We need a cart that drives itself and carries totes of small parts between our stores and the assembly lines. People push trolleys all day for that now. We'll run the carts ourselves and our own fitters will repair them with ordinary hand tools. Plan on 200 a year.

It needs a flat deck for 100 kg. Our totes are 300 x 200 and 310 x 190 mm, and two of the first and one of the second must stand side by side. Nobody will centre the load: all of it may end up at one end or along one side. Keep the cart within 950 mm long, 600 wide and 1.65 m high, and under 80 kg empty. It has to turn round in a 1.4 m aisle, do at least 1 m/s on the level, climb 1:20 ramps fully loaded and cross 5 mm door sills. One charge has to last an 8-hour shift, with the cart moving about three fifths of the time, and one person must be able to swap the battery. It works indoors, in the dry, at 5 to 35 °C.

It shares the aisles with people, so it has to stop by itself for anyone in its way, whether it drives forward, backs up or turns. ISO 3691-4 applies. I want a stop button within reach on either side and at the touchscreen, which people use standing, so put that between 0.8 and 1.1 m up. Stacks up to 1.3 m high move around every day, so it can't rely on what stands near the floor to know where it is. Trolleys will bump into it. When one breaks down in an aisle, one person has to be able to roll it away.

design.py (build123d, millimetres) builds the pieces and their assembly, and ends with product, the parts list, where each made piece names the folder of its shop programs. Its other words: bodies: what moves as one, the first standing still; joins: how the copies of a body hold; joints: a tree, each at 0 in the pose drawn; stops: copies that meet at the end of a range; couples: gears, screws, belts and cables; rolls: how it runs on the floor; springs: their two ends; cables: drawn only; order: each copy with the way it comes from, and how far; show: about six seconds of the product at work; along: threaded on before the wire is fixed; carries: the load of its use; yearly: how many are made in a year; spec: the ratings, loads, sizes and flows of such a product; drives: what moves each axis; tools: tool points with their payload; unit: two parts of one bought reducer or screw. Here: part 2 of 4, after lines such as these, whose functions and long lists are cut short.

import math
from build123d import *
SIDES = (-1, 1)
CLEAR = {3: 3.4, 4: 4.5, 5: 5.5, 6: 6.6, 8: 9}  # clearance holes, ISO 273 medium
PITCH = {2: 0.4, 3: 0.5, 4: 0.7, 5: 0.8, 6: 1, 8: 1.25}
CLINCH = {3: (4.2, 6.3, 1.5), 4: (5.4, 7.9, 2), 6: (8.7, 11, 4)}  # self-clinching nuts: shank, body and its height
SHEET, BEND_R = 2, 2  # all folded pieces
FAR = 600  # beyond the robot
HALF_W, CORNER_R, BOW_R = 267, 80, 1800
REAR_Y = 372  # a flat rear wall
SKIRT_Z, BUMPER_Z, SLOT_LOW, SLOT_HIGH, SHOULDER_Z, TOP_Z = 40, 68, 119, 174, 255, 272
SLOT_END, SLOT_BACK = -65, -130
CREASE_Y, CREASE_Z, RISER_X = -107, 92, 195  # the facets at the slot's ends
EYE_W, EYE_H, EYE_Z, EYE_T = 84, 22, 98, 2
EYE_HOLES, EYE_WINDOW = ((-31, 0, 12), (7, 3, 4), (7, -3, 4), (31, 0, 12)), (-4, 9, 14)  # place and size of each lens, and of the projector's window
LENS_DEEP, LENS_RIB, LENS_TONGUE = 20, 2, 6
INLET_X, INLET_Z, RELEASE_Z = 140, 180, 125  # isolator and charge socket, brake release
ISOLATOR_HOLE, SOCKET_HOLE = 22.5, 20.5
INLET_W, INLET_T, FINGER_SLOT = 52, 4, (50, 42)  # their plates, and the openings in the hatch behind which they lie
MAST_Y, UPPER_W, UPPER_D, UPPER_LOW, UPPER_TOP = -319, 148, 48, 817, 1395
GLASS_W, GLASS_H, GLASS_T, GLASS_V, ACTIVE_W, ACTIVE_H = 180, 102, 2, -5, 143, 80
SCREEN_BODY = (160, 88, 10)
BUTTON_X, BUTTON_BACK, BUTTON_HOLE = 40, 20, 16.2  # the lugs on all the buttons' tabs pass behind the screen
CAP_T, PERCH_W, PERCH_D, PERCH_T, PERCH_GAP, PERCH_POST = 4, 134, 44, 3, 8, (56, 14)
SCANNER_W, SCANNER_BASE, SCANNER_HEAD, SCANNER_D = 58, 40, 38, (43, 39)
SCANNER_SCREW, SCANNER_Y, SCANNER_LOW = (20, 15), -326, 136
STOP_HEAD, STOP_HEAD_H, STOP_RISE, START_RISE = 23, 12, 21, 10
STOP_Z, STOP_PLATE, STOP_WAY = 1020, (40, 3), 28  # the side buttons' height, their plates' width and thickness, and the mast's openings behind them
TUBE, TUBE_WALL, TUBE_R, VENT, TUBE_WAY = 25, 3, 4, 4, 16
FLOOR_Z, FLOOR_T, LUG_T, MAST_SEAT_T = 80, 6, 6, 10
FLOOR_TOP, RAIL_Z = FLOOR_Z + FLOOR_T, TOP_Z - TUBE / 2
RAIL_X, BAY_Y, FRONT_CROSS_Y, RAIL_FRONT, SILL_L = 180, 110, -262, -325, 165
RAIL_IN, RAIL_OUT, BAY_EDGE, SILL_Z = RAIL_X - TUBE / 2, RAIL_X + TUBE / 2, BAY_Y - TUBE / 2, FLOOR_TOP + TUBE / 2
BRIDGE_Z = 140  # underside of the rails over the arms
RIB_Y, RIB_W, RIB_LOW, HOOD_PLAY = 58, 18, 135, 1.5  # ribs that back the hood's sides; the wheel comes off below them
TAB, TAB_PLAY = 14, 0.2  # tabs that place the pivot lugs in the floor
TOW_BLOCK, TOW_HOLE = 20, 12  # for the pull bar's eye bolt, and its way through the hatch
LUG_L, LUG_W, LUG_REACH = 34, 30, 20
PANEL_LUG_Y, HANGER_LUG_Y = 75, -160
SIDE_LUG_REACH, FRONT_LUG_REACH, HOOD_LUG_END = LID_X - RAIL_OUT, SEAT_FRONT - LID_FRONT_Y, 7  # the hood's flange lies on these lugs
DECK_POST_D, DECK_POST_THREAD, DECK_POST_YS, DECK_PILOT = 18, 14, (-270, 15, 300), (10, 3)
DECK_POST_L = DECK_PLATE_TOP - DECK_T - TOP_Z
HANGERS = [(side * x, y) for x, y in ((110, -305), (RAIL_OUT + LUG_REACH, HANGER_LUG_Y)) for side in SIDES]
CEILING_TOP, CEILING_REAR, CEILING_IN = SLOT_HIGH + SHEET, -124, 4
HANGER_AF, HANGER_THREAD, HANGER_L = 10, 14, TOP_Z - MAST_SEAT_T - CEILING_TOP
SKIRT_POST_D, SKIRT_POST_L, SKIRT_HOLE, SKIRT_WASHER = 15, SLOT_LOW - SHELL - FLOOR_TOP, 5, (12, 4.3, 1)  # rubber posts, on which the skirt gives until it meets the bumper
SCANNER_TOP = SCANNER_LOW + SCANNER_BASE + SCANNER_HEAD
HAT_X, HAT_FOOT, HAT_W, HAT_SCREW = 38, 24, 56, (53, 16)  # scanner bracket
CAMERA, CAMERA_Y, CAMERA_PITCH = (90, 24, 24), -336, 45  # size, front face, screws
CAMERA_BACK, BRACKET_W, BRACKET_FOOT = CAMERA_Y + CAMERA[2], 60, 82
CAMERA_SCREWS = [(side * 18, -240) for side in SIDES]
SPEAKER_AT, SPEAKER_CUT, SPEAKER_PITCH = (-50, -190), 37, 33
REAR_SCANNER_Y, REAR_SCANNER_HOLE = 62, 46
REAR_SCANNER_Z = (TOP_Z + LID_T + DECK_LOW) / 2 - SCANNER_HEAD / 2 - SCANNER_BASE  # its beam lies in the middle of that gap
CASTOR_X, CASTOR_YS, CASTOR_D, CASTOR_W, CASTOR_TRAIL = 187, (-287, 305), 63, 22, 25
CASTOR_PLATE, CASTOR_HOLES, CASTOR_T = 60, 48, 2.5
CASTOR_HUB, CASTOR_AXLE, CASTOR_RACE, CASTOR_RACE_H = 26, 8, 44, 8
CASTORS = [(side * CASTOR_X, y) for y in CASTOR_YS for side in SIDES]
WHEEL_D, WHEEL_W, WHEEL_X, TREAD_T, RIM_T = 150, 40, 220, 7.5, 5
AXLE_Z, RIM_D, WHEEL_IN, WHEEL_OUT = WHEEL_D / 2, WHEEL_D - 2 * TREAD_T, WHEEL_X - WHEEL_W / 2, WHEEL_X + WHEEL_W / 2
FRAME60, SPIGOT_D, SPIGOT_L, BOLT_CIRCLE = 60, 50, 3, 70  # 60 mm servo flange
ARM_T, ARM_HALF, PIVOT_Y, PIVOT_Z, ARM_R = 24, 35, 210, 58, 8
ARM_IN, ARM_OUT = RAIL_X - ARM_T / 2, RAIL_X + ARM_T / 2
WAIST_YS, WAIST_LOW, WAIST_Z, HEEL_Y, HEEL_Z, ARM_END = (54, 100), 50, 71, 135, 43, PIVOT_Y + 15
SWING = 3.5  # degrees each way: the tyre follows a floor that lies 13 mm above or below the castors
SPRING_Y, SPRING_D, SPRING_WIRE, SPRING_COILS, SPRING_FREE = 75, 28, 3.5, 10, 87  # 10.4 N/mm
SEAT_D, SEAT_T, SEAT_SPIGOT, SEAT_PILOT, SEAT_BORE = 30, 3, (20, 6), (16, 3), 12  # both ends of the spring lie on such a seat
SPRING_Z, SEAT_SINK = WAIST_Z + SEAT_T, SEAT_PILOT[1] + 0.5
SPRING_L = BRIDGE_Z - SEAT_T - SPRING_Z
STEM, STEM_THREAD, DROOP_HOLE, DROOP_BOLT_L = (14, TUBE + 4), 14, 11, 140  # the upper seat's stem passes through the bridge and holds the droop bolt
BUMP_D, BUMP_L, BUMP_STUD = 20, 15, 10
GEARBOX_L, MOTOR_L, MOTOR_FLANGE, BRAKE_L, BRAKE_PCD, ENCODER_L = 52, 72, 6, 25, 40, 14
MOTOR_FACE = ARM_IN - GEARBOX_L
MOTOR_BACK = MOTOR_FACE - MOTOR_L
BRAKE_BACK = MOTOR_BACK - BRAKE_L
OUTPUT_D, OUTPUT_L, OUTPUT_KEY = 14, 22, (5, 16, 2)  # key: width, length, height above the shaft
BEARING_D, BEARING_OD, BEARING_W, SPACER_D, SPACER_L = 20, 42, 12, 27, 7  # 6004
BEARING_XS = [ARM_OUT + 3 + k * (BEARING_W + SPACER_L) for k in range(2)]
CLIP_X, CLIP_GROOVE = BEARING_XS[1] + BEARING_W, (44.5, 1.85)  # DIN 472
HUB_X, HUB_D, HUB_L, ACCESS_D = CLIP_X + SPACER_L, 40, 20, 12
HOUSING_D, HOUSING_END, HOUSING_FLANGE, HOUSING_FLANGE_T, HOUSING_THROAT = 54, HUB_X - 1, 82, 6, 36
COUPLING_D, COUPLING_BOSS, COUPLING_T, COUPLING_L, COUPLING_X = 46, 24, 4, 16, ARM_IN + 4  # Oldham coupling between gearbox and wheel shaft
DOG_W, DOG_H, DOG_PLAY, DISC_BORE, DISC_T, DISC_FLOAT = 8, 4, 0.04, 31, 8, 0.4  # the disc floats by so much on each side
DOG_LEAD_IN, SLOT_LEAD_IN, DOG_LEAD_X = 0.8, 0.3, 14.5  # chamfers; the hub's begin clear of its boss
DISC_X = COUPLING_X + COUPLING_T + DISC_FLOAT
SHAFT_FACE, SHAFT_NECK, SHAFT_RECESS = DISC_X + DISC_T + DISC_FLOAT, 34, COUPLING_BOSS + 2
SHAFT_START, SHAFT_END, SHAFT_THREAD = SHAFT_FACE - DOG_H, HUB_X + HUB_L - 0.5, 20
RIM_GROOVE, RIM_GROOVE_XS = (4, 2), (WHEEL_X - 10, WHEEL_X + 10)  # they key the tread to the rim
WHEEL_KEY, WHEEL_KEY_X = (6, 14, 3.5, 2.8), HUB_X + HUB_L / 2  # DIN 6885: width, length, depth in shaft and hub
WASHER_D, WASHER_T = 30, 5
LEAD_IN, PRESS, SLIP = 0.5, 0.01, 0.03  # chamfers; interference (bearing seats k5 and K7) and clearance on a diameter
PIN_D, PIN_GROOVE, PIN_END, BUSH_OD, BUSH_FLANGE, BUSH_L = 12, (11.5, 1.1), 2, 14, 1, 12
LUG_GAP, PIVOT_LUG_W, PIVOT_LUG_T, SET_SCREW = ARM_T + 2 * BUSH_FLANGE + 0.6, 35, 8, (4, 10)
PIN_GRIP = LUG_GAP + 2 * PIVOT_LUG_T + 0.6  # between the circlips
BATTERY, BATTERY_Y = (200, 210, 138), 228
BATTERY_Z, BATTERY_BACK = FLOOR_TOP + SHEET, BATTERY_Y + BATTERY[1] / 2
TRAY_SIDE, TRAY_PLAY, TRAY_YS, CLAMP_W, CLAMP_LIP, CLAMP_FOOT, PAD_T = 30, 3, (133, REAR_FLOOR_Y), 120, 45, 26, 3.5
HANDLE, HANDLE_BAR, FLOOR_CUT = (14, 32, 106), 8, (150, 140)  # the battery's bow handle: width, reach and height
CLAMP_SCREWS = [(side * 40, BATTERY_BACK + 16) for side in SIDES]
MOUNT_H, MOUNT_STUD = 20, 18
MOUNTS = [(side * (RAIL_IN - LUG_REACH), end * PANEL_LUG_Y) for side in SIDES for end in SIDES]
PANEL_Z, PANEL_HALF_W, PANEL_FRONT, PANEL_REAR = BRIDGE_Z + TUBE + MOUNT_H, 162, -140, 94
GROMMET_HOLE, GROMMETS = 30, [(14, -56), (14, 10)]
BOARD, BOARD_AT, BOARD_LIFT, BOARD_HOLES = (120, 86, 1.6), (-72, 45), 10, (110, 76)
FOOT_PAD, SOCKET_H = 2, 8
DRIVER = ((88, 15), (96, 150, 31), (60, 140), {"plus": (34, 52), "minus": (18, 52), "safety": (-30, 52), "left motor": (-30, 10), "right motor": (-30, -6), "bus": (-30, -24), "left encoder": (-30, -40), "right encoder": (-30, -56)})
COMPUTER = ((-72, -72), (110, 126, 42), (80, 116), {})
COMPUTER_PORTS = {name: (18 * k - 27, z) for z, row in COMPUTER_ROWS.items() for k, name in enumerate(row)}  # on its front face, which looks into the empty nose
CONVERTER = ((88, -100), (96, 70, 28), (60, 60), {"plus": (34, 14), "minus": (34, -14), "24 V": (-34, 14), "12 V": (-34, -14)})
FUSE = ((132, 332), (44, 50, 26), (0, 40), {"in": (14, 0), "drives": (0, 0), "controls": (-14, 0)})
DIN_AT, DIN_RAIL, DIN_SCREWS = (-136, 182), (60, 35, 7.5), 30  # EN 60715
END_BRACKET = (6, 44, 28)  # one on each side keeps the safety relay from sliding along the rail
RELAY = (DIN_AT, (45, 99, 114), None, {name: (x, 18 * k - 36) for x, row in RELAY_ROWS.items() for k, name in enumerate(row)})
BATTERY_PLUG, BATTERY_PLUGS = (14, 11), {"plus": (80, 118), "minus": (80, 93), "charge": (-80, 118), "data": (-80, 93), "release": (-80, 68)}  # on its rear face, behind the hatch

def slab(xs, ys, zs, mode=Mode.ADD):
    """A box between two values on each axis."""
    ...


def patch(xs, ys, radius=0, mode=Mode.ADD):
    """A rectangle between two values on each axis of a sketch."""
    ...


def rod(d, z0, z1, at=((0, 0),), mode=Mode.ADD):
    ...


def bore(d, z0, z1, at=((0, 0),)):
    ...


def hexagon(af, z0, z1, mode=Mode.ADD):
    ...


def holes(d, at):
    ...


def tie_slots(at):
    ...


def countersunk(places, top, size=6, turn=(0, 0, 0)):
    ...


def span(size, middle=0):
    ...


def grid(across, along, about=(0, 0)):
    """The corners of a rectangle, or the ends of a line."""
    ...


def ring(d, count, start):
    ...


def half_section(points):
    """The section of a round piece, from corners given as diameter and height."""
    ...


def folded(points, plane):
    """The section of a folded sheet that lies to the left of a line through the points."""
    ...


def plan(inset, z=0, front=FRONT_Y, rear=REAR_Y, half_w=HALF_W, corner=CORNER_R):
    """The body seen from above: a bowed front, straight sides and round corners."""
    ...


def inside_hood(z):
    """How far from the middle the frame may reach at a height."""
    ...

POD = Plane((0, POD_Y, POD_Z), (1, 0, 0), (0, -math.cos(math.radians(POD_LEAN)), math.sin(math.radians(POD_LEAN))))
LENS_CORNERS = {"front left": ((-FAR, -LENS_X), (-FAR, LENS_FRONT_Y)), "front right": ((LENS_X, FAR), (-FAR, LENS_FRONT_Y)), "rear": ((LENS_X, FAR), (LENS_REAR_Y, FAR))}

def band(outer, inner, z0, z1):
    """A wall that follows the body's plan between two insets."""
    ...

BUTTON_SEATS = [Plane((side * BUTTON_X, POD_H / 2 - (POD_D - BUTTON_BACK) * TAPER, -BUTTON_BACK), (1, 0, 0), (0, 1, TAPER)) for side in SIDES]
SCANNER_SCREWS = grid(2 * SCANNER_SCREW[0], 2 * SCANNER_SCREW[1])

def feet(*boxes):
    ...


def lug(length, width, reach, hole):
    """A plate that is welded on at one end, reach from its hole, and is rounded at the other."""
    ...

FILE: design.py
def make_hood_lug(reach=SIDE_LUG_REACH):
    with BuildPart() as plate:
        extrude(lug(reach + HOOD_LUG_END, LUG_W, reach, 6), LUG_T)
    return plate.part


def make_front_lug():
    return make_hood_lug(FRONT_LUG_REACH)


def make_hanger_lug():
    with BuildPart() as plate:
        extrude(lug(LUG_L, LUG_W, LUG_REACH, CLEAR[6]), MAST_SEAT_T)
        countersunk([(0, 0)], MAST_SEAT_T)
    return plate.part


def make_hanger():
    with BuildPart() as hanger:
        hexagon(HANGER_AF, 0, HANGER_L)
        for end, way in ((0, 1), (HANGER_L, -1)):
            bore(6, end, end + way * HANGER_THREAD)
            bore(6 - PITCH[6], end, end + way * (HANGER_THREAD + 3 * PITCH[6]))
    return hanger.part


def make_hood_rib():
    """It reaches over the wheel from the bridge, and keeps the hood off it."""
    seat = BRIDGE_Z + TUBE
    top, leg = seat + RIB_W + 2, inside_hood(seat) - RIB_W
    with BuildPart() as rib:
        with BuildSketch() as outline:
            Polygon((RAIL_IN, seat), (leg, seat), (leg, RIB_LOW), (inside_hood(RIB_LOW), RIB_LOW), (inside_hood(top), top), (RAIL_IN, top), align=None)
            fillet(outline.vertices().filter_by(lambda v: v.X > RAIL_OUT), 5)
        extrude(amount=LUG_T)
    return rib.part


def make_inlet_plate(side, seats):
    """It lies on a rear post and holds switches and socket behind the hatch; seats: each hole's height and size."""
    heights = [z for z, _ in seats]
    with BuildPart() as plate:
        with BuildSketch():
            patch((side * INLET_W / 2, -side * (RAIL_X + 5 - INLET_X)), (min(heights) - 20, max(heights) + 25), 5)
            for z, d in seats:
                holes(d, [(0, z)])
        extrude(amount=INLET_T)
    return plate.part


def make_isolator_plate():
    return make_inlet_plate(1, [(INLET_Z, ISOLATOR_HOLE)])


def make_socket_plate():
    return make_inlet_plate(-1, [(INLET_Z, SOCKET_HOLE), (RELEASE_Z, BUTTON_HOLE)])


def make_tow_block():
    """The pull bar's eye bolt is screwed into it through the hatch."""
    with BuildPart() as block:
        slab(span(TOW_BLOCK), span(TOW_BLOCK), (0, TOW_BLOCK))
        bore(8, 0, TOW_BLOCK)
    return block.part


def make_pivot_lug():
    reach = FLOOR_Z - PIVOT_Z
    with BuildPart() as plate:
        extrude(lug(reach + PIVOT_LUG_W / 2, PIVOT_LUG_W, reach, PIN_D), PIVOT_LUG_T)
        slab((0.5 - FLOOR_T - reach, -reach), span(TAB), (0, PIVOT_LUG_T))
        with Locations(Plane((PIVOT_LUG_W / 2, 0, PIVOT_LUG_T / 2), z_dir=(1, 0, 0))):  # for the screw that keeps the pin from turning
            Hole(SET_SCREW[0] / 2, PIVOT_LUG_W / 2)
    return plate.part


def turned(outside, inside):
    """A round piece from its outer and inner corners, both from the bottom up."""
    with BuildPart() as piece:
        revolve(half_section(outside + inside[::-1]), Axis.Z)
    return piece.part


def barrel(d, z0, z1, low=LEAD_IN, high=LEAD_IN):
    """The corners of a diameter between two heights, with a chamfer at either end; negative chamfers flare a bore."""
    return [(d - 2 * low, z0)] * bool(low) + [(d, z0 + abs(low)), (d, z1 - abs(high))] + [(d - 2 * high, z1)] * bool(high)


DECK_POST = barrel(DECK_PILOT[0], -DECK_PILOT[1], 0, high=0) + barrel(DECK_POST_D, 0, DECK_POST_L, low=0)


def make_deck_post():
    with BuildPart() as post:
        add(turned(DECK_POST, [(0, -DECK_PILOT[1]), (0, DECK_POST_L)]))
        bore(6, DECK_POST_L - DECK_POST_THREAD, DECK_POST_L)
        bore(6 - PITCH[6], DECK_POST_L - DECK_POST_THREAD - 3 * PITCH[6], DECK_POST_L)
    return post.part


def make_battery_tray():
    """It runs out to the floor's rear edge, so that the battery meets no step."""
    half, (front, rear) = BATTERY[0] / 2 + TRAY_PLAY + SHEET, TRAY_YS
    with BuildPart() as tray:
        extrude(folded([(-half, TRAY_SIDE), (-half, 0), (half, 0), (half, TRAY_SIDE)], Plane.XZ.offset(-rear)), rear - front)
        bore(CLEAR[8], 0, SHEET, CLAMP_SCREWS)
    return tray.part


def make_battery_clamp():
    lip = BATTERY[2] + PAD_T
    with BuildPart() as clamp:
        extrude(folded([(-CLAMP_LIP, lip), (0, lip), (0, 0), (CLAMP_FOOT, 0)], Plane.YZ), CLAMP_W / 2, both=True)
        bore(CLEAR[6], 0, SHEET, [(x, y - BATTERY_BACK) for x, y in CLAMP_SCREWS])
        with BuildSketch(Plane.XZ):  # passes the battery's handle
            patch(span(HANDLE[0] + 6), span(HANDLE[2] + 12, BATTERY[2] / 2), 2)
        extrude(amount=-SHEET, mode=Mode.SUBTRACT)
    return clamp.part


PAD_FREE = 5  # squeezed to PAD_T


def make_battery_pad():
    with BuildPart() as pad:
        slab(span(CLAMP_W - 10), (5 - CLAMP_LIP, -5), (0, PAD_FREE))
    return pad.part


PANEL_NUTS = feet(DRIVER, COMPUTER, CONVERTER)
BOARD_SCREWS = grid(*BOARD_HOLES) + grid(0, BOARD_HOLES[1])
BOARD_POSTS = [(BOARD_AT[0] + x, BOARD_AT[1] + y) for x, y in BOARD_SCREWS]


def make_electronics_plate():
    with BuildPart() as plate:
        with BuildSketch():
            patch(span(2 * PANEL_HALF_W), (PANEL_FRONT, PANEL_REAR), 5)
            for d, at in ((CLEAR[6], MOUNTS), (CLINCH[4][0], PANEL_NUTS), (CLINCH[3][0], BOARD_POSTS), (GROMMET_HOLE, GROMMETS)):
                holes(d, at)
            tie_slots([p for at in GROMMETS for p in grid(0, GROMMET_HOLE + 22, at)] + grid(2 * PANEL_HALF_W - 12, PANEL_LUG_Y))
        extrude(amount=SHEET)
    return plate.part


def make_control_board():
    with BuildPart() as board:
        with BuildSketch():
            RectangleRounded(*BOARD[:2], 3)
            holes(3.2, BOARD_SCREWS)
        extrude(amount=BOARD[2])
    return board.part


def make_camera_bracket():
    with BuildPart() as bracket:
        extrude(folded([(0, EYE_Z + 8 - FLOOR_TOP), (0, 0), (BRACKET_FOOT, 0)], Plane.YZ), BRACKET_W / 2, both=True)
        bore(CLEAR[4], 0, SHEET, [(x, y - CAMERA_BACK) for x, y in CAMERA_SCREWS])
        with Locations(*[Plane((x, SHEET, EYE_Z - FLOOR_TOP), z_dir=(0, 1, 0)) for x in span(CAMERA_PITCH)]):
            Hole(CLEAR[3] / 2, SHEET)
    return bracket.part


HAT_SCREWS, REAR_HAT_SCREWS = (grid(2 * HAT_SCREW[0], 2 * HAT_SCREW[1], (0, y)) for y in (SCANNER_Y, REAR_SCANNER_Y))


def make_scanner_bracket(crown=SCANNER_TOP - CEILING_TOP):
    """A top hat; the scanner is screwed into its crown."""
    brim = HAT_X + HAT_FOOT
    with BuildPart() as hat:
        extrude(folded([(-brim, 0), (-HAT_X, 0), (-HAT_X, crown), (HAT_X, crown), (HAT_X, 0), (brim, 0)], Plane.XZ), HAT_W / 2, both=True)
        bore(CLEAR[4], 0, SHEET, [(x, y - SCANNER_Y) for x, y in HAT_SCREWS])
        bore(CLEAR[3], crown, crown + SHEET, [(y, x) for x, y in SCANNER_SCREWS])
    return hat.part


def make_rear_scanner_bracket():
    return make_scanner_bracket(TOP_Z - REAR_SCANNER_Z)


def make_slot_ceiling():
    with BuildPart() as ceiling:
        with BuildSketch():
            add(plan(CEILING_IN))
            Polygon((-RISER_X, CEILING_REAR), (RISER_X, CEILING_REAR), (HALF_W, SLOT_END), (HALF_W, FAR), (-HALF_W, FAR), (-HALF_W, SLOT_END), align=None, mode=Mode.SUBTRACT)
            patch(span(SCANNER_W + 2), span(SCANNER_W + 2, SCANNER_Y), 5, Mode.SUBTRACT)
            holes(CLEAR[6], HANGERS)
            holes(CLINCH[4][0], HAT_SCREWS)
        extrude(amount=SHEET)
    return ceiling.part


# Drive modules: round pieces lie on the wheel's axis, with z outward from the robot's middle

FLANGE_BOLTS = ring(BOLT_CIRCLE, 4, 45)
PIVOT = (PIVOT_Y, PIVOT_Z - AXLE_Z)
SPRING_BED = Plane((SPRING_Y, WAIST_Z - AXLE_Z, ARM_T / 2), (1, 0, 0), (0, 1, 0))
SWING_SLOPE, SWING_COS = math.tan(math.radians(SWING)), math.cos(math.radians(SWING))
ARM_HEAD = PIVOT_Z + (BRIDGE_Z - BUMP_L - PIVOT_Z - (PIVOT_Y + BUMP_D / 2) * SWING_SLOPE) * SWING_COS  # meets the bump stop after the full swing up
DROOP_Z = PIVOT_Z + (WAIST_LOW - PIVOT_Z) / SWING_COS - (PIVOT_Y - SPRING_Y + 6.5) * SWING_SLOPE  # the droop bolt's head, which ends the swing down


def arm_outline():
    low = AXLE_Z - ARM_HALF
    under = [(-ARM_HALF, low), (ARM_HALF, low), *[(y, WAIST_LOW) for y in WAIST_YS], (HEEL_Y, HEEL_Z), (ARM_END, HEEL_Z)]
    over = [(-ARM_HALF, ARM_HEAD), (ARM_HALF, ARM_HEAD), (WAIST_YS[0], WAIST_Z), (ARM_END, WAIST_Z)]
    with BuildSketch() as outline:
        Polygon(*[(y, z - AXLE_Z) for y, z in under + over[::-1]], align=None)
        fillet(outline.vertices(), ARM_R)
    return outline.sketch


def make_arm():
    with BuildPart() as arm:
        extrude(arm_outline(), ARM_T)
        for d, at in ((SPIGOT_D, (0, 0)), (BUSH_OD, PIVOT)):
            with Locations(at):
                add(turned(barrel(d, 0, ARM_T, -LEAD_IN, -LEAD_IN), [(0, 0), (0, ARM_T)]), mode=Mode.SUBTRACT)
        bore(CLEAR[5], 0, ARM_T, FLANGE_BOLTS)
        with Locations(SPRING_BED):
            CounterBoreHole(DROOP_HOLE / 2, SEAT_PILOT[0] / 2, SEAT_SINK, WAIST_Z - WAIST_LOW + 1)
    return arm.part


SEAT_TOP = SEAT_T + SEAT_SPIGOT[1]
SEAT_BODY = barrel(SEAT_D, 0, SEAT_T) + barrel(SEAT_SPIGOT[0], SEAT_T, SEAT_TOP, 0, 1)
SEAT_OUTSIDE = barrel(SEAT_PILOT[0] - 0.2, -SEAT_PILOT[1], 0, high=0) + SEAT_BODY
SPRING_POST = barrel(STEM[0] - 0.2, -STEM[1], 0, high=0) + SEAT_BODY


def make_spring_seat():
    return turned(SEAT_OUTSIDE, barrel(SEAT_BORE, -SEAT_PILOT[1], SEAT_TOP, 0, 0))


def make_spring_post():
    """The spring's upper seat. Its thread lies at the far end from the weld."""
    return turned(SPRING_POST, barrel(CLEAR[8], -STEM[1], SEAT_TOP - STEM_THREAD, 0, 0) + barrel(8, SEAT_TOP - STEM_THREAD, SEAT_TOP, 0, 0))


def make_spring():
    return make_ring(SPRING_D, SPRING_D - 2 * SPRING_WIRE, 0, SPRING_L)


HOUSING_START, FLANGE_END = ARM_OUT - SPIGOT_L, ARM_OUT + HOUSING_FLANGE_T
HOUSING_OUTSIDE = barrel(SPIGOT_D - SLIP, HOUSING_START, ARM_OUT, high=0) + barrel(HOUSING_FLANGE, ARM_OUT, FLANGE_END) + barrel(HOUSING_D, FLANGE_END, HOUSING_END, low=0)
HOUSING_INSIDE = barrel(HOUSING_THROAT, HOUSING_START, BEARING_XS[0], 0, 0) + barrel(BEARING_OD - PRESS, BEARING_XS[0], HOUSING_END, 0, -LEAD_IN)


def make_bearing_housing():
    with BuildPart() as housing:
        add(turned(HOUSING_OUTSIDE, HOUSING_INSIDE))
        bore(CLIP_GROOVE[0], CLIP_X, CLIP_X + CLIP_GROOVE[1])
        bore(CLEAR[5], ARM_OUT, FLANGE_END, FLANGE_BOLTS)
    return housing.part


SEAT_END = CLIP_X + 2  # of the bearings' seat
SHAFT_BACK, SHOULDER_X = HOUSING_START - 1, BEARING_XS[0] - 1
SHAFT_HEAD = barrel(COUPLING_D, SHAFT_START, SHAFT_BACK) + barrel(SHAFT_NECK, SHAFT_BACK, SHOULDER_X, low=0) + barrel(SPACER_D, SHOULDER_X, BEARING_XS[0], 0, 0)
SHAFT_OUTSIDE = SHAFT_HEAD + barrel(BEARING_D + PRESS, BEARING_XS[0], SEAT_END, 0, 0) + barrel(BEARING_D - SLIP, SEAT_END + 1, SHAFT_END, low=0)
RECESS_END, KEY_END, SHAFT_PILOT = ARM_IN + OUTPUT_L + 0.5, COUPLING_X + COUPLING_L, SHAFT_THREAD + 4 * PITCH[8]
SHAFT_INSIDE = barrel(SHAFT_RECESS, SHAFT_START, RECESS_END, -LEAD_IN, 0)
COUPLING_FACE, DOG_TOP, DOG_R = COUPLING_X + COUPLING_T, COUPLING_X + COUPLING_T + DOG_H, 5
COUPLING_OUTSIDE = barrel(COUPLING_D, COUPLING_X, DOG_TOP) + barrel(COUPLING_BOSS, DOG_TOP, KEY_END, low=0)
COUPLING_KEYWAY = OUTPUT_D / 2 + OUTPUT_KEY[2] + 0.3
DISC_OUTSIDE, DISC_INSIDE = barrel(COUPLING_D, DISC_X, DISC_X + DISC_T, 0, 0), barrel(DISC_BORE, DISC_X, DISC_X + DISC_T, 0, 0)


def hub_dogs():
    """The coupling hub's boss and its two dogs, which run on past its rim."""
    with BuildSketch() as dogs:
        Circle(COUPLING_BOSS / 2)
        Rectangle(COUPLING_D + 4, DOG_W - DOG_PLAY)
        fillet(dogs.vertices().filter_by_position(Axis.X, *span(COUPLING_BOSS)), DOG_R)
    return dogs.sketch


def vee(start, end, size, mode=Mode.SUBTRACT):
    """What a 90 degree cutter leaves whose tip runs from start to end; size: how far it reaches along z, up or down."""
    start, end, up = Vector(start), Vector(end), Vector(0, 0, math.copysign(1, size))
    with BuildSketch(Plane(start, up, end - start)) as section:
        Polygon((0, 0), (abs(size), -size), (abs(size), size), align=None)
    extrude(section.sketch, (end - start).length, dir=(end - start).normalized(), mode=mode)
    with Locations(Plane(start + up * abs(size) / 2, z_dir=up)):
        Cone(0, abs(size), abs(size), mode=mode)


DOG_FLANK, TIP_OFF = (DOG_W - DOG_PLAY) / 2, 0.5  # the chamfering cutter's tip runs beside a flank


def make_coupling_hub():
    with BuildPart() as hub:
        add(turned(COUPLING_OUTSIDE, barrel(OUTPUT_D, COUPLING_X, KEY_END, -LEAD_IN, 0)))
        with BuildSketch(Plane.XY.offset(COUPLING_FACE)):
            Circle(COUPLING_D)
            add(hub_dogs(), mode=Mode.SUBTRACT)
        extrude(amount=DOG_H, mode=Mode.SUBTRACT)
        for end, side in grid(2, 2):
            y, z = side * (DOG_FLANK + TIP_OFF), DOG_TOP - DOG_LEAD_IN - TIP_OFF
            vee((end * DOG_LEAD_X, y, z), (end * COUPLING_D, y, z), DOG_TOP - z)
        slab((0, COUPLING_KEYWAY), span(OUTPUT_KEY[0]), (COUPLING_X, KEY_END), Mode.SUBTRACT)
    return hub.part


def make_coupling_disc():
    """Greased bronze. It slides on both pairs of dogs, so that gearbox and wheel shaft may be 0.5 out of line."""
    with BuildPart() as disc:
        add(turned(DISC_OUTSIDE, DISC_INSIDE))
        slab(span(FAR), span(DOG_W), (DISC_X, DISC_X + DOG_H), Mode.SUBTRACT)
        slab(span(DOG_W), span(FAR), (DISC_X + DISC_T - DOG_H, DISC_X + DISC_T), Mode.SUBTRACT)
        faces = disc.edges().filter_by(GeomType.LINE).group_by(Axis.Z)
        chamfer(faces[0] + faces[-1], SLOT_LEAD_IN)
    return disc.part


def make_wheel_shaft():
    with BuildPart() as shaft:
        add(turned(SHAFT_OUTSIDE, SHAFT_INSIDE + [(0, RECESS_END), (0, SHAFT_END)]))
        bore(8, SHAFT_END - SHAFT_THREAD, SHAFT_END)
        bore(6.8, SHAFT_END - SHAFT_PILOT, SHAFT_END)
        for side in SIDES:  # leaves the coupling's dogs
            slab((side * DOG_FLANK, side * COUPLING_D), span(FAR), (SHAFT_START, SHAFT_FACE), Mode.SUBTRACT)
            x, z = side * (DOG_FLANK + TIP_OFF), SHAFT_START + DOG_LEAD_IN + TIP_OFF
            vee((x, -COUPLING_D, z), (x, COUPLING_D, z), SHAFT_START - z)
        with BuildSketch(Plane((BEARING_D / 2 - WHEEL_KEY[2], 0, WHEEL_KEY_X), (0, 0, 1), (1, 0, 0))):
            SlotOverall(WHEEL_KEY[1], WHEEL_KEY[0])
        extrude(amount=WHEEL_KEY[0], mode=Mode.SUBTRACT)
    return shaft.part


SPACER_OUTSIDE, SPACER_INSIDE = barrel(SPACER_D, 0, SPACER_L, 0.3, 0.3), barrel(BEARING_D + 0.2, 0, SPACER_L, 0, 0)


def make_spacer():
    return turned(SPACER_OUTSIDE, SPACER_INSIDE)


def make_end_washer():
    with BuildPart() as washer:
        rod(WASHER_D, 0, WASHER_T)
        bore(CLEAR[8], 0, WASHER_T)
    return washer.part


CENTRE_OUTSIDE = barrel(RIM_D, WHEEL_IN, WHEEL_OUT, 0, 0) + barrel(HUB_D, WHEEL_OUT, HUB_X + HUB_L, low=0)
CENTRE_INSIDE = barrel(RIM_D - 2 * RIM_T, WHEEL_IN, HUB_X, -LEAD_IN, 0) + barrel(BEARING_D, HUB_X, HUB_X + HUB_L, -LEAD_IN, 0)


def rim_grooves(mode):
    for x in RIM_GROOVE_XS:
        add(make_ring(RIM_D, RIM_D - 2 * RIM_GROOVE[1], *span(RIM_GROOVE[0], x)), mode=mode)


def make_wheel_centre():
    with BuildPart() as centre:
        add(turned(CENTRE_OUTSIDE, CENTRE_INSIDE))
        rim_grooves(Mode.SUBTRACT)
        slab((0, BEARING_D / 2 + WHEEL_KEY[3]), span(WHEEL_KEY[0]), (HUB_X, HUB_X + HUB_L), Mode.SUBTRACT)
        bore(ACCESS_D, HUB_X, WHEEL_OUT, FLANGE_BOLTS)  # the driver reaches the housing's screws through these
    return centre.part


def make_tread():
    with BuildPart() as tread:
        rod(WHEEL_D, WHEEL_IN, WHEEL_OUT)
        fillet(tread.edges().filter_by(GeomType.CIRCLE), TREAD_T / 2)
        bore(RIM_D, WHEEL_IN, WHEEL_OUT)
        rim_grooves(Mode.ADD)
    return tread.part


PIN_L = PIN_GRIP + 2 * (PIN_GROOVE[1] + PIN_END)
PIN_OUTSIDE = barrel(PIN_D - SLIP, *span(PIN_L))


def make_pivot_pin():
    with BuildPart() as pin:
        add(turned(PIN_OUTSIDE, [(0, z) for z in span(PIN_L)]))
        for side in SIDES:
            add(turned(*(barrel(d, side * PIN_GRIP / 2, side * (PIN_GRIP / 2 + PIN_GROOVE[1]), 0, 0) for d in (2 * PIN_D, PIN_GROOVE[0]))), mode=Mode.SUBTRACT)
    return pin.part


# Standard parts

KEY_AF = {3: 2, 4: 2.5, 5: 4, 6: 4, 8: 6}


def make_screw(standard, d, length):
    with BuildPart() as screw:
        rod(d, -length, 0)
        if standard == "ISO4017":
            hexagon({6: 10, 8: 13}[d], 0, {6: 4, 8: 5.3}[d])
            return screw.part
        top = {"ISO4762": d, "ISO7380": 0.55 * d, "ISO10642": 0}[standard]
        if standard == "ISO4762":
            rod({3: 5.5, 4: 7, 5: 8.5, 8: 13}[d], 0, top)
        elif standard == "ISO7380":
            wide = {3: 5.7, 4: 7.6, 6: 10.5}[d]
            revolve(half_section([(0, 0), (wide, 0), (wide, 0.15 * top), (0.9 * wide, 0.4 * top), (0.7 * wide, 0.78 * top), (0.42 * wide, top), (0, top)]), Axis.Z)
        else:
            revolve(half_section([(0, -0.62 * d), (d, -0.62 * d), (2.24 * d, 0), (0, 0)]), Axis.Z)
        hexagon(KEY_AF[d] * 0.9, top - 0.35 * d, top, Mode.SUBTRACT)
    return screw.part


def make_ring(outside, inside, z0, z1):
    """A plain ring, such as a bearing's, a washer, a threaded insert or a self-clinching standoff."""
    with BuildPart() as sleeve:
        rod(outside, z0, z1)
        bore(inside, z0, z1)
    return sleeve.part


def make_clinch_nut(d):
    shank, body, high = CLINCH[d]
    return turned(barrel(shank, -0.9, 0, 0, 0) + barrel(body, 0, high, 0, 0), barrel(d, -0.9, high, 0, 0))

def make_standoff(d, af, length, depth, stud):
    undercut = 1.5 * PITCH[d]
    with BuildPart() as standoff:
        rod(1.18 * af, 0, length)
        chamfer(standoff.edges().filter_by(GeomType.CIRCLE), 0.08 * af)
        with BuildSketch():
            RegularPolygon(af / 2, 6, major_radius=False, rotation=30)
        extrude(amount=length, mode=Mode.INTERSECT)
        bore(d, length - depth, length)
        rod(d - 1.3 * PITCH[d], -undercut, 0)
        rod(d, -stud, -undercut)
        chamfer(standoff.edges().group_by(Axis.Z)[0], 0.6 * PITCH[d])
    return standoff.part


def make_nut(d, af, high):
    with BuildPart() as nut:
        hexagon(af, 0, high)
        bore(d, 0, high)
    return nut.part


def make_set_screw():  # ISO 4026
    d, length = SET_SCREW
    with BuildPart() as screw:
        add(turned(barrel(d, -length, 0, high=0), [(0, -length), (0, 0)]))
        hexagon(2, -2.5, 0, Mode.SUBTRACT)
    return screw.part


def make_lock_nut():  # ISO 7040, M6
    with BuildPart() as nut:
        hexagon(10, 0, 5.2)
        rod(9.4, 5.2, 7)
        bore(6, 0, 7)
    return nut.part


def make_bump_stop():
    return turned(barrel(6, -BUMP_STUD, 0, high=0) + barrel(BUMP_D, 0, BUMP_L, 0, 0), [(0, -BUMP_STUD), (0, BUMP_L)])


def make_skirt_mount():  # its rubber and its two plates are one solid
    return turned(barrel(4, -10, 0, 0.4, 0) + barrel(SKIRT_POST_D, 0, SKIRT_POST_L), [(0, -10), (0, SKIRT_POST_L - 6), (4, SKIRT_POST_L - 6), (4, SKIRT_POST_L)])


def make_bush():
    return turned(barrel(BUSH_OD, BUSH_FLANGE - BUSH_L, 0, high=0) + barrel(20, 0, BUSH_FLANGE, 0, 0), barrel(PIN_D, BUSH_FLANGE - BUSH_L, BUSH_FLANGE, 0, -0.3))


def make_circlip(groove, width, thick, gap):
    """Sprung into its groove; a negative width reaches inward, for a bore."""
    ear = groove / 2 + 0.9 * width
    with BuildPart() as clip:
        with BuildSketch():
            Circle(groove / 2 + max(width, 0))
            Circle(groove / 2 + min(width, 0), mode=Mode.SUBTRACT)
            with Locations(*[(x, -math.sqrt(ear**2 - x**2)) for x in span(gap + 1.2 * abs(width))]):
                Circle(0.7 * abs(width))
                Circle(0.3 * abs(width), mode=Mode.SUBTRACT)
            patch(span(gap), (-groove, 0), mode=Mode.SUBTRACT)
        extrude(amount=thick)
    return clip.part


def make_wheel_key():
    with BuildPart() as key:
        with BuildSketch():
            SlotOverall(WHEEL_KEY[1], WHEEL_KEY[0])
        extrude(amount=WHEEL_KEY[0])
        chamfer(key.edges().filter_by(Plane.XY), 0.3)
    return key.part


def make_grommet():
    outside, inside, lip = 37, 24, 2.2
    with BuildPart() as grommet:
        for z in (0, -SHEET - lip):
            rod(outside, z, z + lip)
        fillet(grommet.edges().filter_by(GeomType.CIRCLE), 0.4 * lip)
        rod(GROMMET_HOLE, -SHEET, 0)
        bore(inside, -SHEET - lip, lip)
    return grommet.part


def make_cable_sleeve(hole, length):  # slit, so that it goes on after the plug has passed the hole; the slit is closed
    barb = [(hole - 1, -length - 2), (hole + 1.2, -length)]
    return turned(barb + barrel(hole, -length, 0, 0, 0) + barrel(hole + 3, 0, 1.5, 0, 0.5), barrel(hole - 3, -length - 2, 1.5, -0.3, -0.5))


def make_rubber_mount():  # its rubber and its two plates are one solid
    top = MOUNT_H + MOUNT_STUD
    return turned(barrel(6, -MOUNT_STUD, 0, high=0) + barrel(20, 0, MOUNT_H) + barrel(6, MOUNT_H, top, low=0), [(0, -MOUNT_STUD), (0, top)])


# Bought units: castor

CASTOR_CROWN, CASTOR_DROP = -CASTOR_T - CASTOR_RACE_H, CASTOR_D / 2 - FLOOR_Z
CASTOR_AXIS = Plane((-CASTOR_TRAIL, 0, CASTOR_DROP), (1, 0, 0), (0, 1, 0))


def make_castor_plate():
    floor = CASTOR_CROWN - CASTOR_T - 0.1
    with BuildPart() as plate:
        with BuildSketch():
            RectangleRounded(CASTOR_PLATE, CASTOR_PLATE, 5)
            holes(CLEAR[6], grid(CASTOR_HOLES, CASTOR_HOLES))
        extrude(amount=-CASTOR_T)
        race = CASTOR_CROWN + CASTOR_RACE_H / 2
        revolve(half_section([(0, floor - 2), (11, floor - 2), (15, floor), (10, floor), (10, race), (CASTOR_RACE - 4, race), (CASTOR_RACE - 12, -CASTOR_T), (0, -CASTOR_T)]), Axis.Z)  # upper race and king pin
    return plate.part


def make_castor_fork():
    outer = CASTOR_HUB + 2 * CASTOR_T
    with BuildPart() as fork:
        with BuildSketch(Plane.XZ):
            Polygon((CASTOR_RACE / 2 - 6, CASTOR_CROWN), (-CASTOR_RACE / 2, CASTOR_CROWN), (-CASTOR_TRAIL - 9, CASTOR_DROP), (-CASTOR_TRAIL - 6, CASTOR_DROP - 8), (-CASTOR_TRAIL + 6, CASTOR_DROP - 8), (CASTOR_RACE / 2 - 6, CASTOR_CROWN - 10), align=None)
        extrude(amount=outer / 2, both=True)
        slab(span(FAR), span(CASTOR_HUB), (-FAR, CASTOR_CROWN - CASTOR_T), Mode.SUBTRACT)
        revolve(half_section([(0, CASTOR_CROWN), (CASTOR_RACE, CASTOR_CROWN), (CASTOR_RACE - 4, CASTOR_CROWN + CASTOR_RACE_H / 2), (0, CASTOR_CROWN + CASTOR_RACE_H / 2)]), Axis.Z)  # lower race
        bore(10.1, CASTOR_CROWN - CASTOR_T, 0)
        with Locations(CASTOR_AXIS):
            Cylinder(CASTOR_AXLE / 2, outer)
        for side in SIDES:
            with BuildSketch(CASTOR_AXIS.offset(side * outer / 2)):
                RegularPolygon(6.5, 6, major_radius=False)
            extrude(amount=side * 5)
    return fork.part


def make_castor_wheel():
    with BuildPart() as wheel:
        rod(CASTOR_D, *span(CASTOR_W))
        fillet(wheel.edges().filter_by(GeomType.CIRCLE), 4)
        for side in SIDES:
            bore(CASTOR_D - 18, side * (CASTOR_W / 2 - 5), side * CASTOR_W)
        rod(18, *span(CASTOR_HUB - 0.4))
        bore(CASTOR_AXLE + 0.1, *span(CASTOR_HUB))
    return wheel.part


# Bought units: gearbox, motor, brake and encoder

MOTOR_SHAFT, REAR_SHAFT, SUN_END, CARRIER_END = 8, 6, MOTOR_FACE + 22, ARM_IN - 4
BRAKE_SCREWS, ENCODER_SCREWS, BRAKE_FACE = ring(BRAKE_PCD, 3, 30), grid(BRAKE_PCD, 0), MOTOR_BACK - 2
ENCODER_D, ENCODER_EAR, ENCODER_THREAD = 32, (47, 9, 2), 6
BRAKE_DISC, BRAKE_PLATE = BRAKE_FACE - 4, BRAKE_FACE - 6.5
MOTOR_LEAD, BRAKE_LEAD, ENCODER_LEAD = (0, FRAME60 / 2 + 2, MOTOR_BACK + 12), (0, 23, BRAKE_BACK + 12), (0, ENCODER_D / 2, BRAKE_BACK - 6)
SPEED_LEAD = (*ring(ENCODER_D, 1, 60)[0], BRAKE_BACK - 8)  # from the encoder's second read head


def servo_flange(z0, z1):
    with BuildSketch(Plane.XY.offset(z0)) as flange:
        Rectangle(FRAME60, FRAME60)
        Circle(40, mode=Mode.INTERSECT)
    extrude(flange.sketch, z1 - z0)


def socket(plane):
    """A keyed shroud for a plug; the plane lies in its floor."""
    with Locations(plane * Pos(0, 0, SOCKET_H / 2 - 2)):
        Box(12, 11, SOCKET_H)
    with Locations(plane * Pos(0, 0, SOCKET_H / 2)):
        Box(9, 8, SOCKET_H, mode=Mode.SUBTRACT)
    with Locations(plane * Pos(2, 5, SOCKET_H / 2)):
        Box(2, 3, SOCKET_H, mode=Mode.SUBTRACT)


def make_gearbox_housing():
    with BuildPart() as housing:
        servo_flange(MOTOR_FACE, MOTOR_FACE + 14)
        rod(FRAME60 - 2, MOTOR_FACE, ARM_IN)
        servo_flange(ARM_IN - 14, ARM_IN)
        revolve(half_section([(0, ARM_IN)] + barrel(SPIGOT_D - SLIP, ARM_IN, ARM_IN + SPIGOT_L, low=0) + [(0, ARM_IN + SPIGOT_L)]), Axis.Z)
        for d, z0, z1 in ((SPIGOT_D, MOTOR_FACE, MOTOR_FACE + SPIGOT_L), (12, MOTOR_FACE, ARM_IN), (20.1, MOTOR_FACE + SPIGOT_L + 1, ARM_IN + SPIGOT_L), (44.1, SUN_END, CARRIER_END)):
            bore(d, z0, z1)
        bore(5, ARM_IN - 12, ARM_IN, FLANGE_BOLTS)
        bore(4, MOTOR_FACE, MOTOR_FACE + 10, FLANGE_BOLTS)
    return housing.part


def make_gearbox_output():
    wide, long, high = OUTPUT_KEY
    with BuildPart() as output:
        add(turned(barrel(44, SUN_END + 0.1, CARRIER_END - 0.1, 0, 0) + barrel(20, CARRIER_END - 0.1, COUPLING_X, 0, 0) + barrel(OUTPUT_D - SLIP / 2, COUPLING_X, ARM_IN + OUTPUT_L, low=0), [(0, SUN_END + 0.1), (0, ARM_IN + OUTPUT_L)]))
        with BuildSketch(Plane((0, 0, KEY_END - long / 2), (0, 0, 1), (1, 0, 0))):
            SlotOverall(long, wide - SLIP)
        extrude(amount=OUTPUT_D / 2 + high)
    return output.part


def flatted_shaft(z0, z1, play=0, mode=Mode.ADD):
    with BuildSketch(Plane.XY.offset(z0)) as section:
        Circle((MOTOR_SHAFT - play) / 2)
        patch(((MOTOR_SHAFT - play) / 2 - 0.5, MOTOR_SHAFT), span(MOTOR_SHAFT), mode=Mode.SUBTRACT)
    extrude(section.sketch, z1 - z0, mode=mode)


def make_gearbox_input():
    with BuildPart() as sun:
        rod(20, MOTOR_FACE + SPIGOT_L + 1.1, SUN_END)
        flatted_shaft(MOTOR_FACE, SUN_END - 2, mode=Mode.SUBTRACT)
    return sun.part


def make_motor_stator():
    with BuildPart() as stator:
        servo_flange(MOTOR_BACK, MOTOR_FACE)
        bore(13, MOTOR_BACK, MOTOR_FACE - MOTOR_FLANGE, ring(BOLT_CIRCLE + 3, 4, 45))
        revolve(half_section([(0, MOTOR_FACE)] + barrel(SPIGOT_D - SLIP, MOTOR_FACE, MOTOR_FACE + 2.5, low=0) + [(0, MOTOR_FACE + 2.5)]), Axis.Z)
        for d, z0, z1 in ((REAR_SHAFT + 0.05, MOTOR_BACK, MOTOR_FACE), (31, MOTOR_BACK + 12, MOTOR_FACE - 8), (MOTOR_SHAFT + 0.05, MOTOR_FACE - 8, ARM_IN)):
            bore(d, z0, z1)
        bore(CLEAR[4], MOTOR_FACE - MOTOR_FLANGE, MOTOR_FACE, FLANGE_BOLTS)
        bore(3, MOTOR_BACK, MOTOR_BACK + 10, BRAKE_SCREWS)
        socket(Plane(MOTOR_LEAD, (1, 0, 0), (0, 1, 0)))
    return stator.part


def make_motor_rotor():
    with BuildPart() as rotor:
        rod(REAR_SHAFT - SLIP / 2, BRAKE_BACK - 9, MOTOR_FACE)
        rod(30, MOTOR_BACK + 12.1, MOTOR_FACE - 8.1)
        rod(MOTOR_SHAFT - SLIP / 2, MOTOR_FACE - 9, MOTOR_FACE + SPIGOT_L)
        flatted_shaft(MOTOR_FACE + SPIGOT_L, SUN_END - 3, SLIP / 2)
        slab(span(2 - SLIP), (-REAR_SHAFT / 2 - 0.8, 0), (BRAKE_FACE - 8, BRAKE_FACE - 0.5))  # the brake's key
    return rotor.part


def make_brake_flange():
    """The steel face on which the linings run."""
    with BuildPart() as flange:
        rod(46, BRAKE_FACE, MOTOR_BACK)
        bore(11.5, BRAKE_FACE, MOTOR_BACK)
        bore(3.2, BRAKE_FACE, MOTOR_BACK, BRAKE_SCREWS)
    return flange.part


def make_brake_body():
    with BuildPart() as body:
        rod(46, BRAKE_BACK, BRAKE_PLATE - 0.1)
        rod(5, BRAKE_BACK, BRAKE_FACE, BRAKE_SCREWS)
        bore(11.5, BRAKE_BACK, MOTOR_BACK)
        bore(3.2, BRAKE_BACK, MOTOR_BACK, BRAKE_SCREWS)
        bore(3, BRAKE_BACK, BRAKE_BACK + ENCODER_THREAD, ENCODER_SCREWS)
    return body.part


def make_brake_plate():
    with BuildPart() as plate:
        rod(45, BRAKE_PLATE, BRAKE_DISC)
        bore(11.5, BRAKE_PLATE, BRAKE_DISC)
        bore(5.4, BRAKE_PLATE, BRAKE_DISC, BRAKE_SCREWS)
    return plate.part


def make_brake_rotor():
    with BuildPart() as rotor:
        rod(33, BRAKE_DISC, BRAKE_FACE)
        rod(10.5, BRAKE_FACE - 8, BRAKE_FACE)
        bore(REAR_SHAFT, BRAKE_BACK, MOTOR_BACK)
        slab(span(2), (-REAR_SHAFT / 2 - 1, 0), (BRAKE_BACK, MOTOR_BACK), Mode.SUBTRACT)
    return rotor.part


def make_encoder_case():
    """Its two ears lie between the brake's screws, whose heads bear on the brake's steel."""
    long, wide, thick = ENCODER_EAR
    with BuildPart() as case:
        with BuildSketch(Plane.XY.offset(BRAKE_BACK)):
            SlotOverall(long, wide)
            holes(3.2, ENCODER_SCREWS)
        extrude(amount=-thick)
        rod(ENCODER_D, BRAKE_BACK - ENCODER_L, BRAKE_BACK)
        bore(28, BRAKE_BACK - ENCODER_L + 2, BRAKE_BACK - thick)
        bore(REAR_SHAFT + 1, BRAKE_BACK - thick, BRAKE_BACK)
    return case.part


def make_encoder_disc():
    return turned(barrel(10, BRAKE_BACK - 9, BRAKE_BACK - 4, 0, 0) + barrel(26, BRAKE_BACK - 4, BRAKE_BACK - 3, 0, 0), barrel(REAR_SHAFT - 2 * SLIP, BRAKE_BACK - 9, BRAKE_BACK - 3, 0, 0))


# Bought units: electrics


def make_box(box, fins=None):
    """A cased unit on its mounting feet, with its sockets on top."""
    _, (wide, long, high), spacing, sockets = box
    with BuildPart() as case:
        with BuildSketch():
            RectangleRounded(wide, long, 3)
            holes(CLEAR[4], grid(*spacing))
        extrude(amount=FOOT_PAD)
        with BuildSketch():
            RectangleRounded(wide, spacing[1] - 10, 2)
        extrude(amount=high)
        if fins:
            xs, ys = fins
            for x in xs:
                slab(span(2, x), ys, (high, high + SOCKET_H))
        for x, y in sockets.values():
            socket(Plane.XY.offset(high + 2) * Pos(x, y))
    return case.part


AERIAL_SEAT = Plane((-COMPUTER[1][0] / 2, -30, 24), (0, 1, 0), (-1, 0, 0))
COMPUTER_FACE = Plane((0, 3 - COMPUTER[2][1] / 2, 0), (1, 0, 0), (0, -1, 0))  # the floors of its sockets


def make_fuse_block():
    with BuildPart() as block:
        add(make_box(FUSE))
        for x in span(24):  # the two blade fuses, which pull out toward the hatch
            slab(span(5, x), (0, FUSE[1][1] / 2), (5, 24))
    return block.part


def make_computer():
    with BuildPart() as computer:
        add(make_box(COMPUTER, (range(-48, 49, 8), (-50, 50))))
        for x, z in COMPUTER_PORTS.values():
            socket(COMPUTER_FACE * Pos(x, z))
        with Locations(AERIAL_SEAT):
            Hole(3, 6)
    return computer.part


def make_aerial():
    return turned(barrel(6, -5, 0, high=0) + barrel(10, 0, 28, 0, 3), [(0, -5), (0, 28)])


def make_din_rail():  # EN 60715
    long, wide, high = DIN_RAIL
    with BuildPart() as rail:
        slab(span(long), span(27), (0, high))
        slab(span(long), span(wide), (high - 1, high))
        slab(span(long), span(25), (1, high), Mode.SUBTRACT)
        bore(CLEAR[4], 0, 1, grid(DIN_SCREWS, 0))
    return rail.part


def rail_case(wide, long, high):
    """A case whose foot snaps over the mounting rail."""
    with BuildPart() as case:
        slab(span(wide), span(long), (-4, high))
        slab(span(wide), span(DIN_RAIL[1] + 0.1), (-1.1, 0), Mode.SUBTRACT)
        slab(span(wide), span(DIN_RAIL[1] - 1.2), (-4, 0), Mode.SUBTRACT)
        for y in span(DIN_RAIL[1] + 4):  # frees the two catches
            slab(span(wide), span(1.5, y), (-4, 12), Mode.SUBTRACT)
        for y in span(DIN_RAIL[1] - 1):
            slab(span(wide), span(1.1, y), (-1, 12), Mode.SUBTRACT)
    return case.part


def make_safety_relay():
    _, size, _, sockets = RELAY
    with BuildPart() as relay:
        add(rail_case(*size))
        for x, y in sockets.values():
            socket(Plane.XY.offset(size[2] + 2) * Pos(x, y))
    return relay.part


def make_end_bracket():  # its steel claw bites into the rail's edges
    return rail_case(*END_BRACKET)


def make_battery():
    with BuildPart() as battery:
        slab(span(BATTERY[0]), span(BATTERY[1]), (0, BATTERY[2]))
        fillet(battery.edges().filter_by(Axis.Z), 6)
        for x, z in BATTERY_PLUGS.values():
            slab(span(BATTERY_PLUG[0], x), (BATTERY[1] / 2, BATTERY[1] / 2 + BATTERY_PLUG[1]), span(BATTERY_PLUG[0], z))
        wide, reach, high = HANDLE
        with BuildSketch(Plane.YZ):
            with Locations((BATTERY[1] / 2, BATTERY[2] / 2)):
                RectangleRounded(2 * reach, high, 12)
                RectangleRounded(2 * (reach - HANDLE_BAR), high - 2 * HANDLE_BAR, 4, mode=Mode.SUBTRACT)
        extrude(amount=wide / 2, both=True)
    return battery.part


def make_speaker():
    with BuildPart() as speaker:
        with BuildSketch():
            RectangleRounded(40, 40, 3)
            holes(3.2, grid(SPEAKER_PITCH, SPEAKER_PITCH))
        extrude(amount=1)
        revolve(half_section([(0, -18), (28, -18), (30, -16), (30, -8), (SPEAKER_CUT - 1, 0), (0, 0)]), Axis.Z)
        revolve(half_section([(0, -3), (10, -5), (33, 1), (0, 1)]), Axis.Z, mode=Mode.SUBTRACT)
    return speaker.part


def make_camera(size):
    """It looks along z from its back, where two screws hold it."""
    wide, high, deep = size
    with BuildPart() as camera:
        with BuildSketch():
            SlotOverall(wide, high)
        extrude(amount=deep)
        bore(3, 0, 6, grid(CAMERA_PITCH, 0))
        for x, y, d in EYE_HOLES:
            rod(d - 1, deep, deep + 1, [(x, y)])
        slab(span(EYE_WINDOW[1] - 1, EYE_WINDOW[0]), span(EYE_WINDOW[2] - 1), (deep, deep + 1))
    return camera.part


SCANNER_DISPLAY, SCANNER_PANEL = (30, 14, 1), (42, 30, 0.4)
SCANNER_FACE = Plane((0, -SCANNER_W / 2, SCANNER_BASE / 2 - 1), (1, 0, 0), (0, -1, 0))


def make_scanner():
    top = SCANNER_BASE + SCANNER_HEAD
    with BuildPart() as scanner:
        slab(span(SCANNER_W), span(SCANNER_W), (0, SCANNER_BASE - 2))
        chamfer(scanner.edges().filter_by(Axis.Z), 6)
        chamfer(scanner.faces().sort_by(Axis.Z)[-1].edges(), 2)
        revolve(half_section([(0, 0), (SCANNER_W - 8, 0)] + barrel(SCANNER_W - 8, 1, SCANNER_BASE, 0, 1) + [(SCANNER_D[0], SCANNER_BASE), (SCANNER_D[1], top - 2), (SCANNER_D[1] - 4, top), (0, top)]), Axis.Z)
        bore(3, 0, 6, SCANNER_SCREWS)
        with Locations(SCANNER_FACE):
            for wide, high, deep in (SCANNER_DISPLAY, SCANNER_PANEL):
                Box(wide, high, 2 * deep, mode=Mode.SUBTRACT)
        slab((-SCANNER_W, 0.4 - SCANNER_W / 2), (-20, 13), (5, 31), Mode.SUBTRACT)  # the rating plate's recess
    return scanner.part


def make_scanner_display():
    with BuildPart() as display:
        slab(span(SCANNER_DISPLAY[0]), span(SCANNER_DISPLAY[1]), (-SCANNER_DISPLAY[2], -SCANNER_PANEL[2]))
    return display.part


SCREEN_SOCKET = Plane((-10, -5, -GLASS_T - SCREEN_BODY[2] - 2), (1, 0, 0), (0, 0, -1))


def make_screen_frame():
    with BuildPart() as frame:
        with BuildSketch():
            RectangleRounded(GLASS_W, GLASS_H, 6)
        extrude(amount=-GLASS_T)
        slab(span(SCREEN_BODY[0]), span(SCREEN_BODY[1]), (-GLASS_T - SCREEN_BODY[2], -GLASS_T))
        slab(span(ACTIVE_W), span(ACTIVE_H), (-GLASS_T, 0), Mode.SUBTRACT)
        socket(SCREEN_SOCKET)
    return frame.part


def make_screen_panel():
    with BuildPart() as panel:
        slab(span(ACTIVE_W), span(ACTIVE_H), (-GLASS_T, 0))
    return panel.part


BUTTON_D, BARREL_L, STEM_D, COLLAR_H, STOP_DEEP, START_DEEP = 16, 9.5, 13, 6, 34, 33
TWO_CONTACTS, FOUR_CONTACTS = grid(9, 10), grid(13.5, 10) + grid(4.5, 10)  # a pair of tabs for each


def make_stop_body():
    return turned(barrel(BUTTON_D, -BARREL_L, 0, high=0) + barrel(20, 0, COLLAR_H, 0, 1), [(0, -BARREL_L), (0, 0), (STEM_D, 0), (STEM_D, COLLAR_H)])


def make_stop_head():
    with BuildPart() as head:
        rod(STOP_HEAD, STOP_RISE - STOP_HEAD_H, STOP_RISE)
        fillet(head.edges().sort_by(Axis.Z)[-1], 3.5)
        rod(STEM_D - 0.1, COLLAR_H - 3, STOP_RISE)
        with PolarLocations(STOP_HEAD / 2 + 1, 10), Locations((0, 0, STOP_RISE)):  # finger grips
            Cylinder(1.8, 2 * STOP_HEAD_H - 6, mode=Mode.SUBTRACT)
    return head.part


def make_stop_contacts(tabs=TWO_CONTACTS):
    with BuildPart() as contacts:
        slab(span(18), span(18), (6 - STOP_DEEP, -BARREL_L))
        for x, y in tabs:
            slab(span(2.8, x), span(0.8, y), (-STOP_DEEP, -BARREL_L))
    return contacts.part


def make_start_body():
    with BuildPart() as body:
        add(turned(barrel(14, 7 - START_DEEP, -15, 0, 0) + barrel(BUTTON_D, -15, 0, high=0) + barrel(19, 0, 3, 0, 0.8), [(0, 7 - START_DEEP), (0, -6), (STEM_D + 1, -6), (STEM_D + 1, -2), (STEM_D, -2), (STEM_D, 3)]))
        for x in span(4):
            slab(span(0.8, x), span(2.8), (-START_DEEP, -15))
    return body.part


def make_start_head():
    with BuildPart() as head:
        rod(18, 5, START_RISE)
        fillet(head.edges().sort_by(Axis.Z)[-1], 3)
        rod(STEM_D - 0.1, -4, START_RISE)
        rod(STEM_D + 0.9, -4, -2)
        rod(6, -6, -4)  # bears on the contact's spring
    return head.part


ISOLATOR_DEEP, INLET_DEEP = 39, 13


def make_isolator():
    with BuildPart() as isolator:
        rod(32, -30, 0)
        rod(22, 0, 11)
        slab(span(5), span(20), (11, 24))  # the key
        rod(6, -ISOLATOR_DEEP, -30, grid(0, 16))
    return isolator.part


INLET_L, INLET_CONTACTS, DUST_CAP = 13, ring(9, 4, 45), (24, 7)


def make_charge_socket():  # GX20; its contacts are sleeves, sunk in the insulator
    with BuildPart() as inlet:
        add(turned(barrel(20, -INLET_DEEP, -2.5, 0, 0) + barrel(24, -2.5, 0, 0, 0) + barrel(20, 0, INLET_L, low=0), [(0, -INLET_DEEP), (0, INLET_L - 1), (15, INLET_L - 1), (15, 2), (17, 2), (17, INLET_L)]))
        bore(2.6, 2, INLET_L, INLET_CONTACTS)
    return inlet.part


def make_socket_cap():
    outside, long = DUST_CAP
    return turned(barrel(outside, 2 - long, 2) + barrel(8, 2, 9, 0, 1), [(19.6, 2 - long), (19.6, 0), (0, 0), (0, 9)])


def make_release_switch():
    with BuildPart() as switch:
        rod(BUTTON_D, -BARREL_L, 0)
        rod(20, 0, COLLAR_H)
        slab(span(5), span(20), (COLLAR_H, 20))  # the knob
    return switch.part


def make_release_contacts():
    return make_stop_contacts(FOUR_CONTACTS)


STRIP_T, STRIP_Z = 3, SHOULDER_Z + 8


def make_light_strip(corner):
    with BuildPart() as strip:
        add(band(LENS_DEEP - LENS_RIB - STRIP_T, LENS_DEEP - LENS_RIB, *span(10, STRIP_Z)))
        slab(*([v + math.copysign(1, v) for v in limits] for limits in LENS_CORNERS[corner]), (0, FAR), Mode.INTERSECT)
    return strip.part


# Places

UPRIGHT, INVERTED, LENGTHWISE, CROSSWISE, HALF_TURN = Location(), Rot(180, 0, 0), Rot(-90, 0, 0), Rot(0, 90, 0), Rot(0, 0, 180)


def on(points, z, turn=UPRIGHT, planes=(Plane.XY,)):
    """The points at a height over each of the planes."""
    return [plane.location * Pos(x, y, z) * turn for plane in planes for x, y in points]


def facing(points, z, way):
    """Lugs on the left and right, which point outward (1) or inward (-1)."""
    return [Pos(x, y, z) * (UPRIGHT if x * way > 0 else HALF_TURN) for x, y in points]


CENTRE = [(0, 0)]
AXLES = [Plane((0, 0, AXLE_Z), (0, side, 0), (side, 0, 0)) for side in SIDES]
AXLE = on(CENTRE, 0, planes=AXLES)
PIVOTS = [Plane((side * RAIL_X, PIVOT_Y, PIVOT_Z), (0, 1, 0), (1, 0, 0)) for side in SIDES]
SPRINGS = grid(2 * RAIL_X, 0, (0, SPRING_Y))
BEARINGS = [plane.location * Pos(0, 0, z) for plane in AXLES for z in BEARING_XS]
HEADINGS = [math.degrees(math.atan2(-x, y)) for x, y in CASTORS]
FORKS = [Pos(x, y, FLOOR_Z) * Rot(0, 0, heading) for (x, y), heading in zip(CASTORS, HEADINGS)]
REAR_CORNER = Pos(HALF_W - CORNER_R, REAR_Y - CORNER_R)
REAR_CORNERS = [Pos(CORNER_R - HALF_W, REAR_Y - CORNER_R) * Rot(0, 0, 90) * REAR_CORNER.inverse(), UPRIGHT]
POD_SEATS = [Plane(POD.location * seat.location) for seat in BUTTON_SEATS]
STOPS = [Plane((side * (UPPER_W / 2 + STOP_PLATE[1]), MAST_Y, STOP_Z), (0, -side, 0), (side, 0, 0)) for side in SIDES] + POD_SEATS[:1]
PERCH_Z = UPPER_TOP + PERCH_GAP
SCANNERS = [Plane((0, SCANNER_Y, SCANNER_TOP), (0, -1, 0), (0, 0, -1)), Plane((0, MAST_Y, PERCH_Z + PERCH_T)), Plane((0, REAR_SCANNER_Y, REAR_SCANNER_Z), (0, 1, 0), (0, 0, 1))]
MAST, SCREEN = Plane((0, MAST_Y, 0)), Plane(POD.location * Pos(0, GLASS_V))
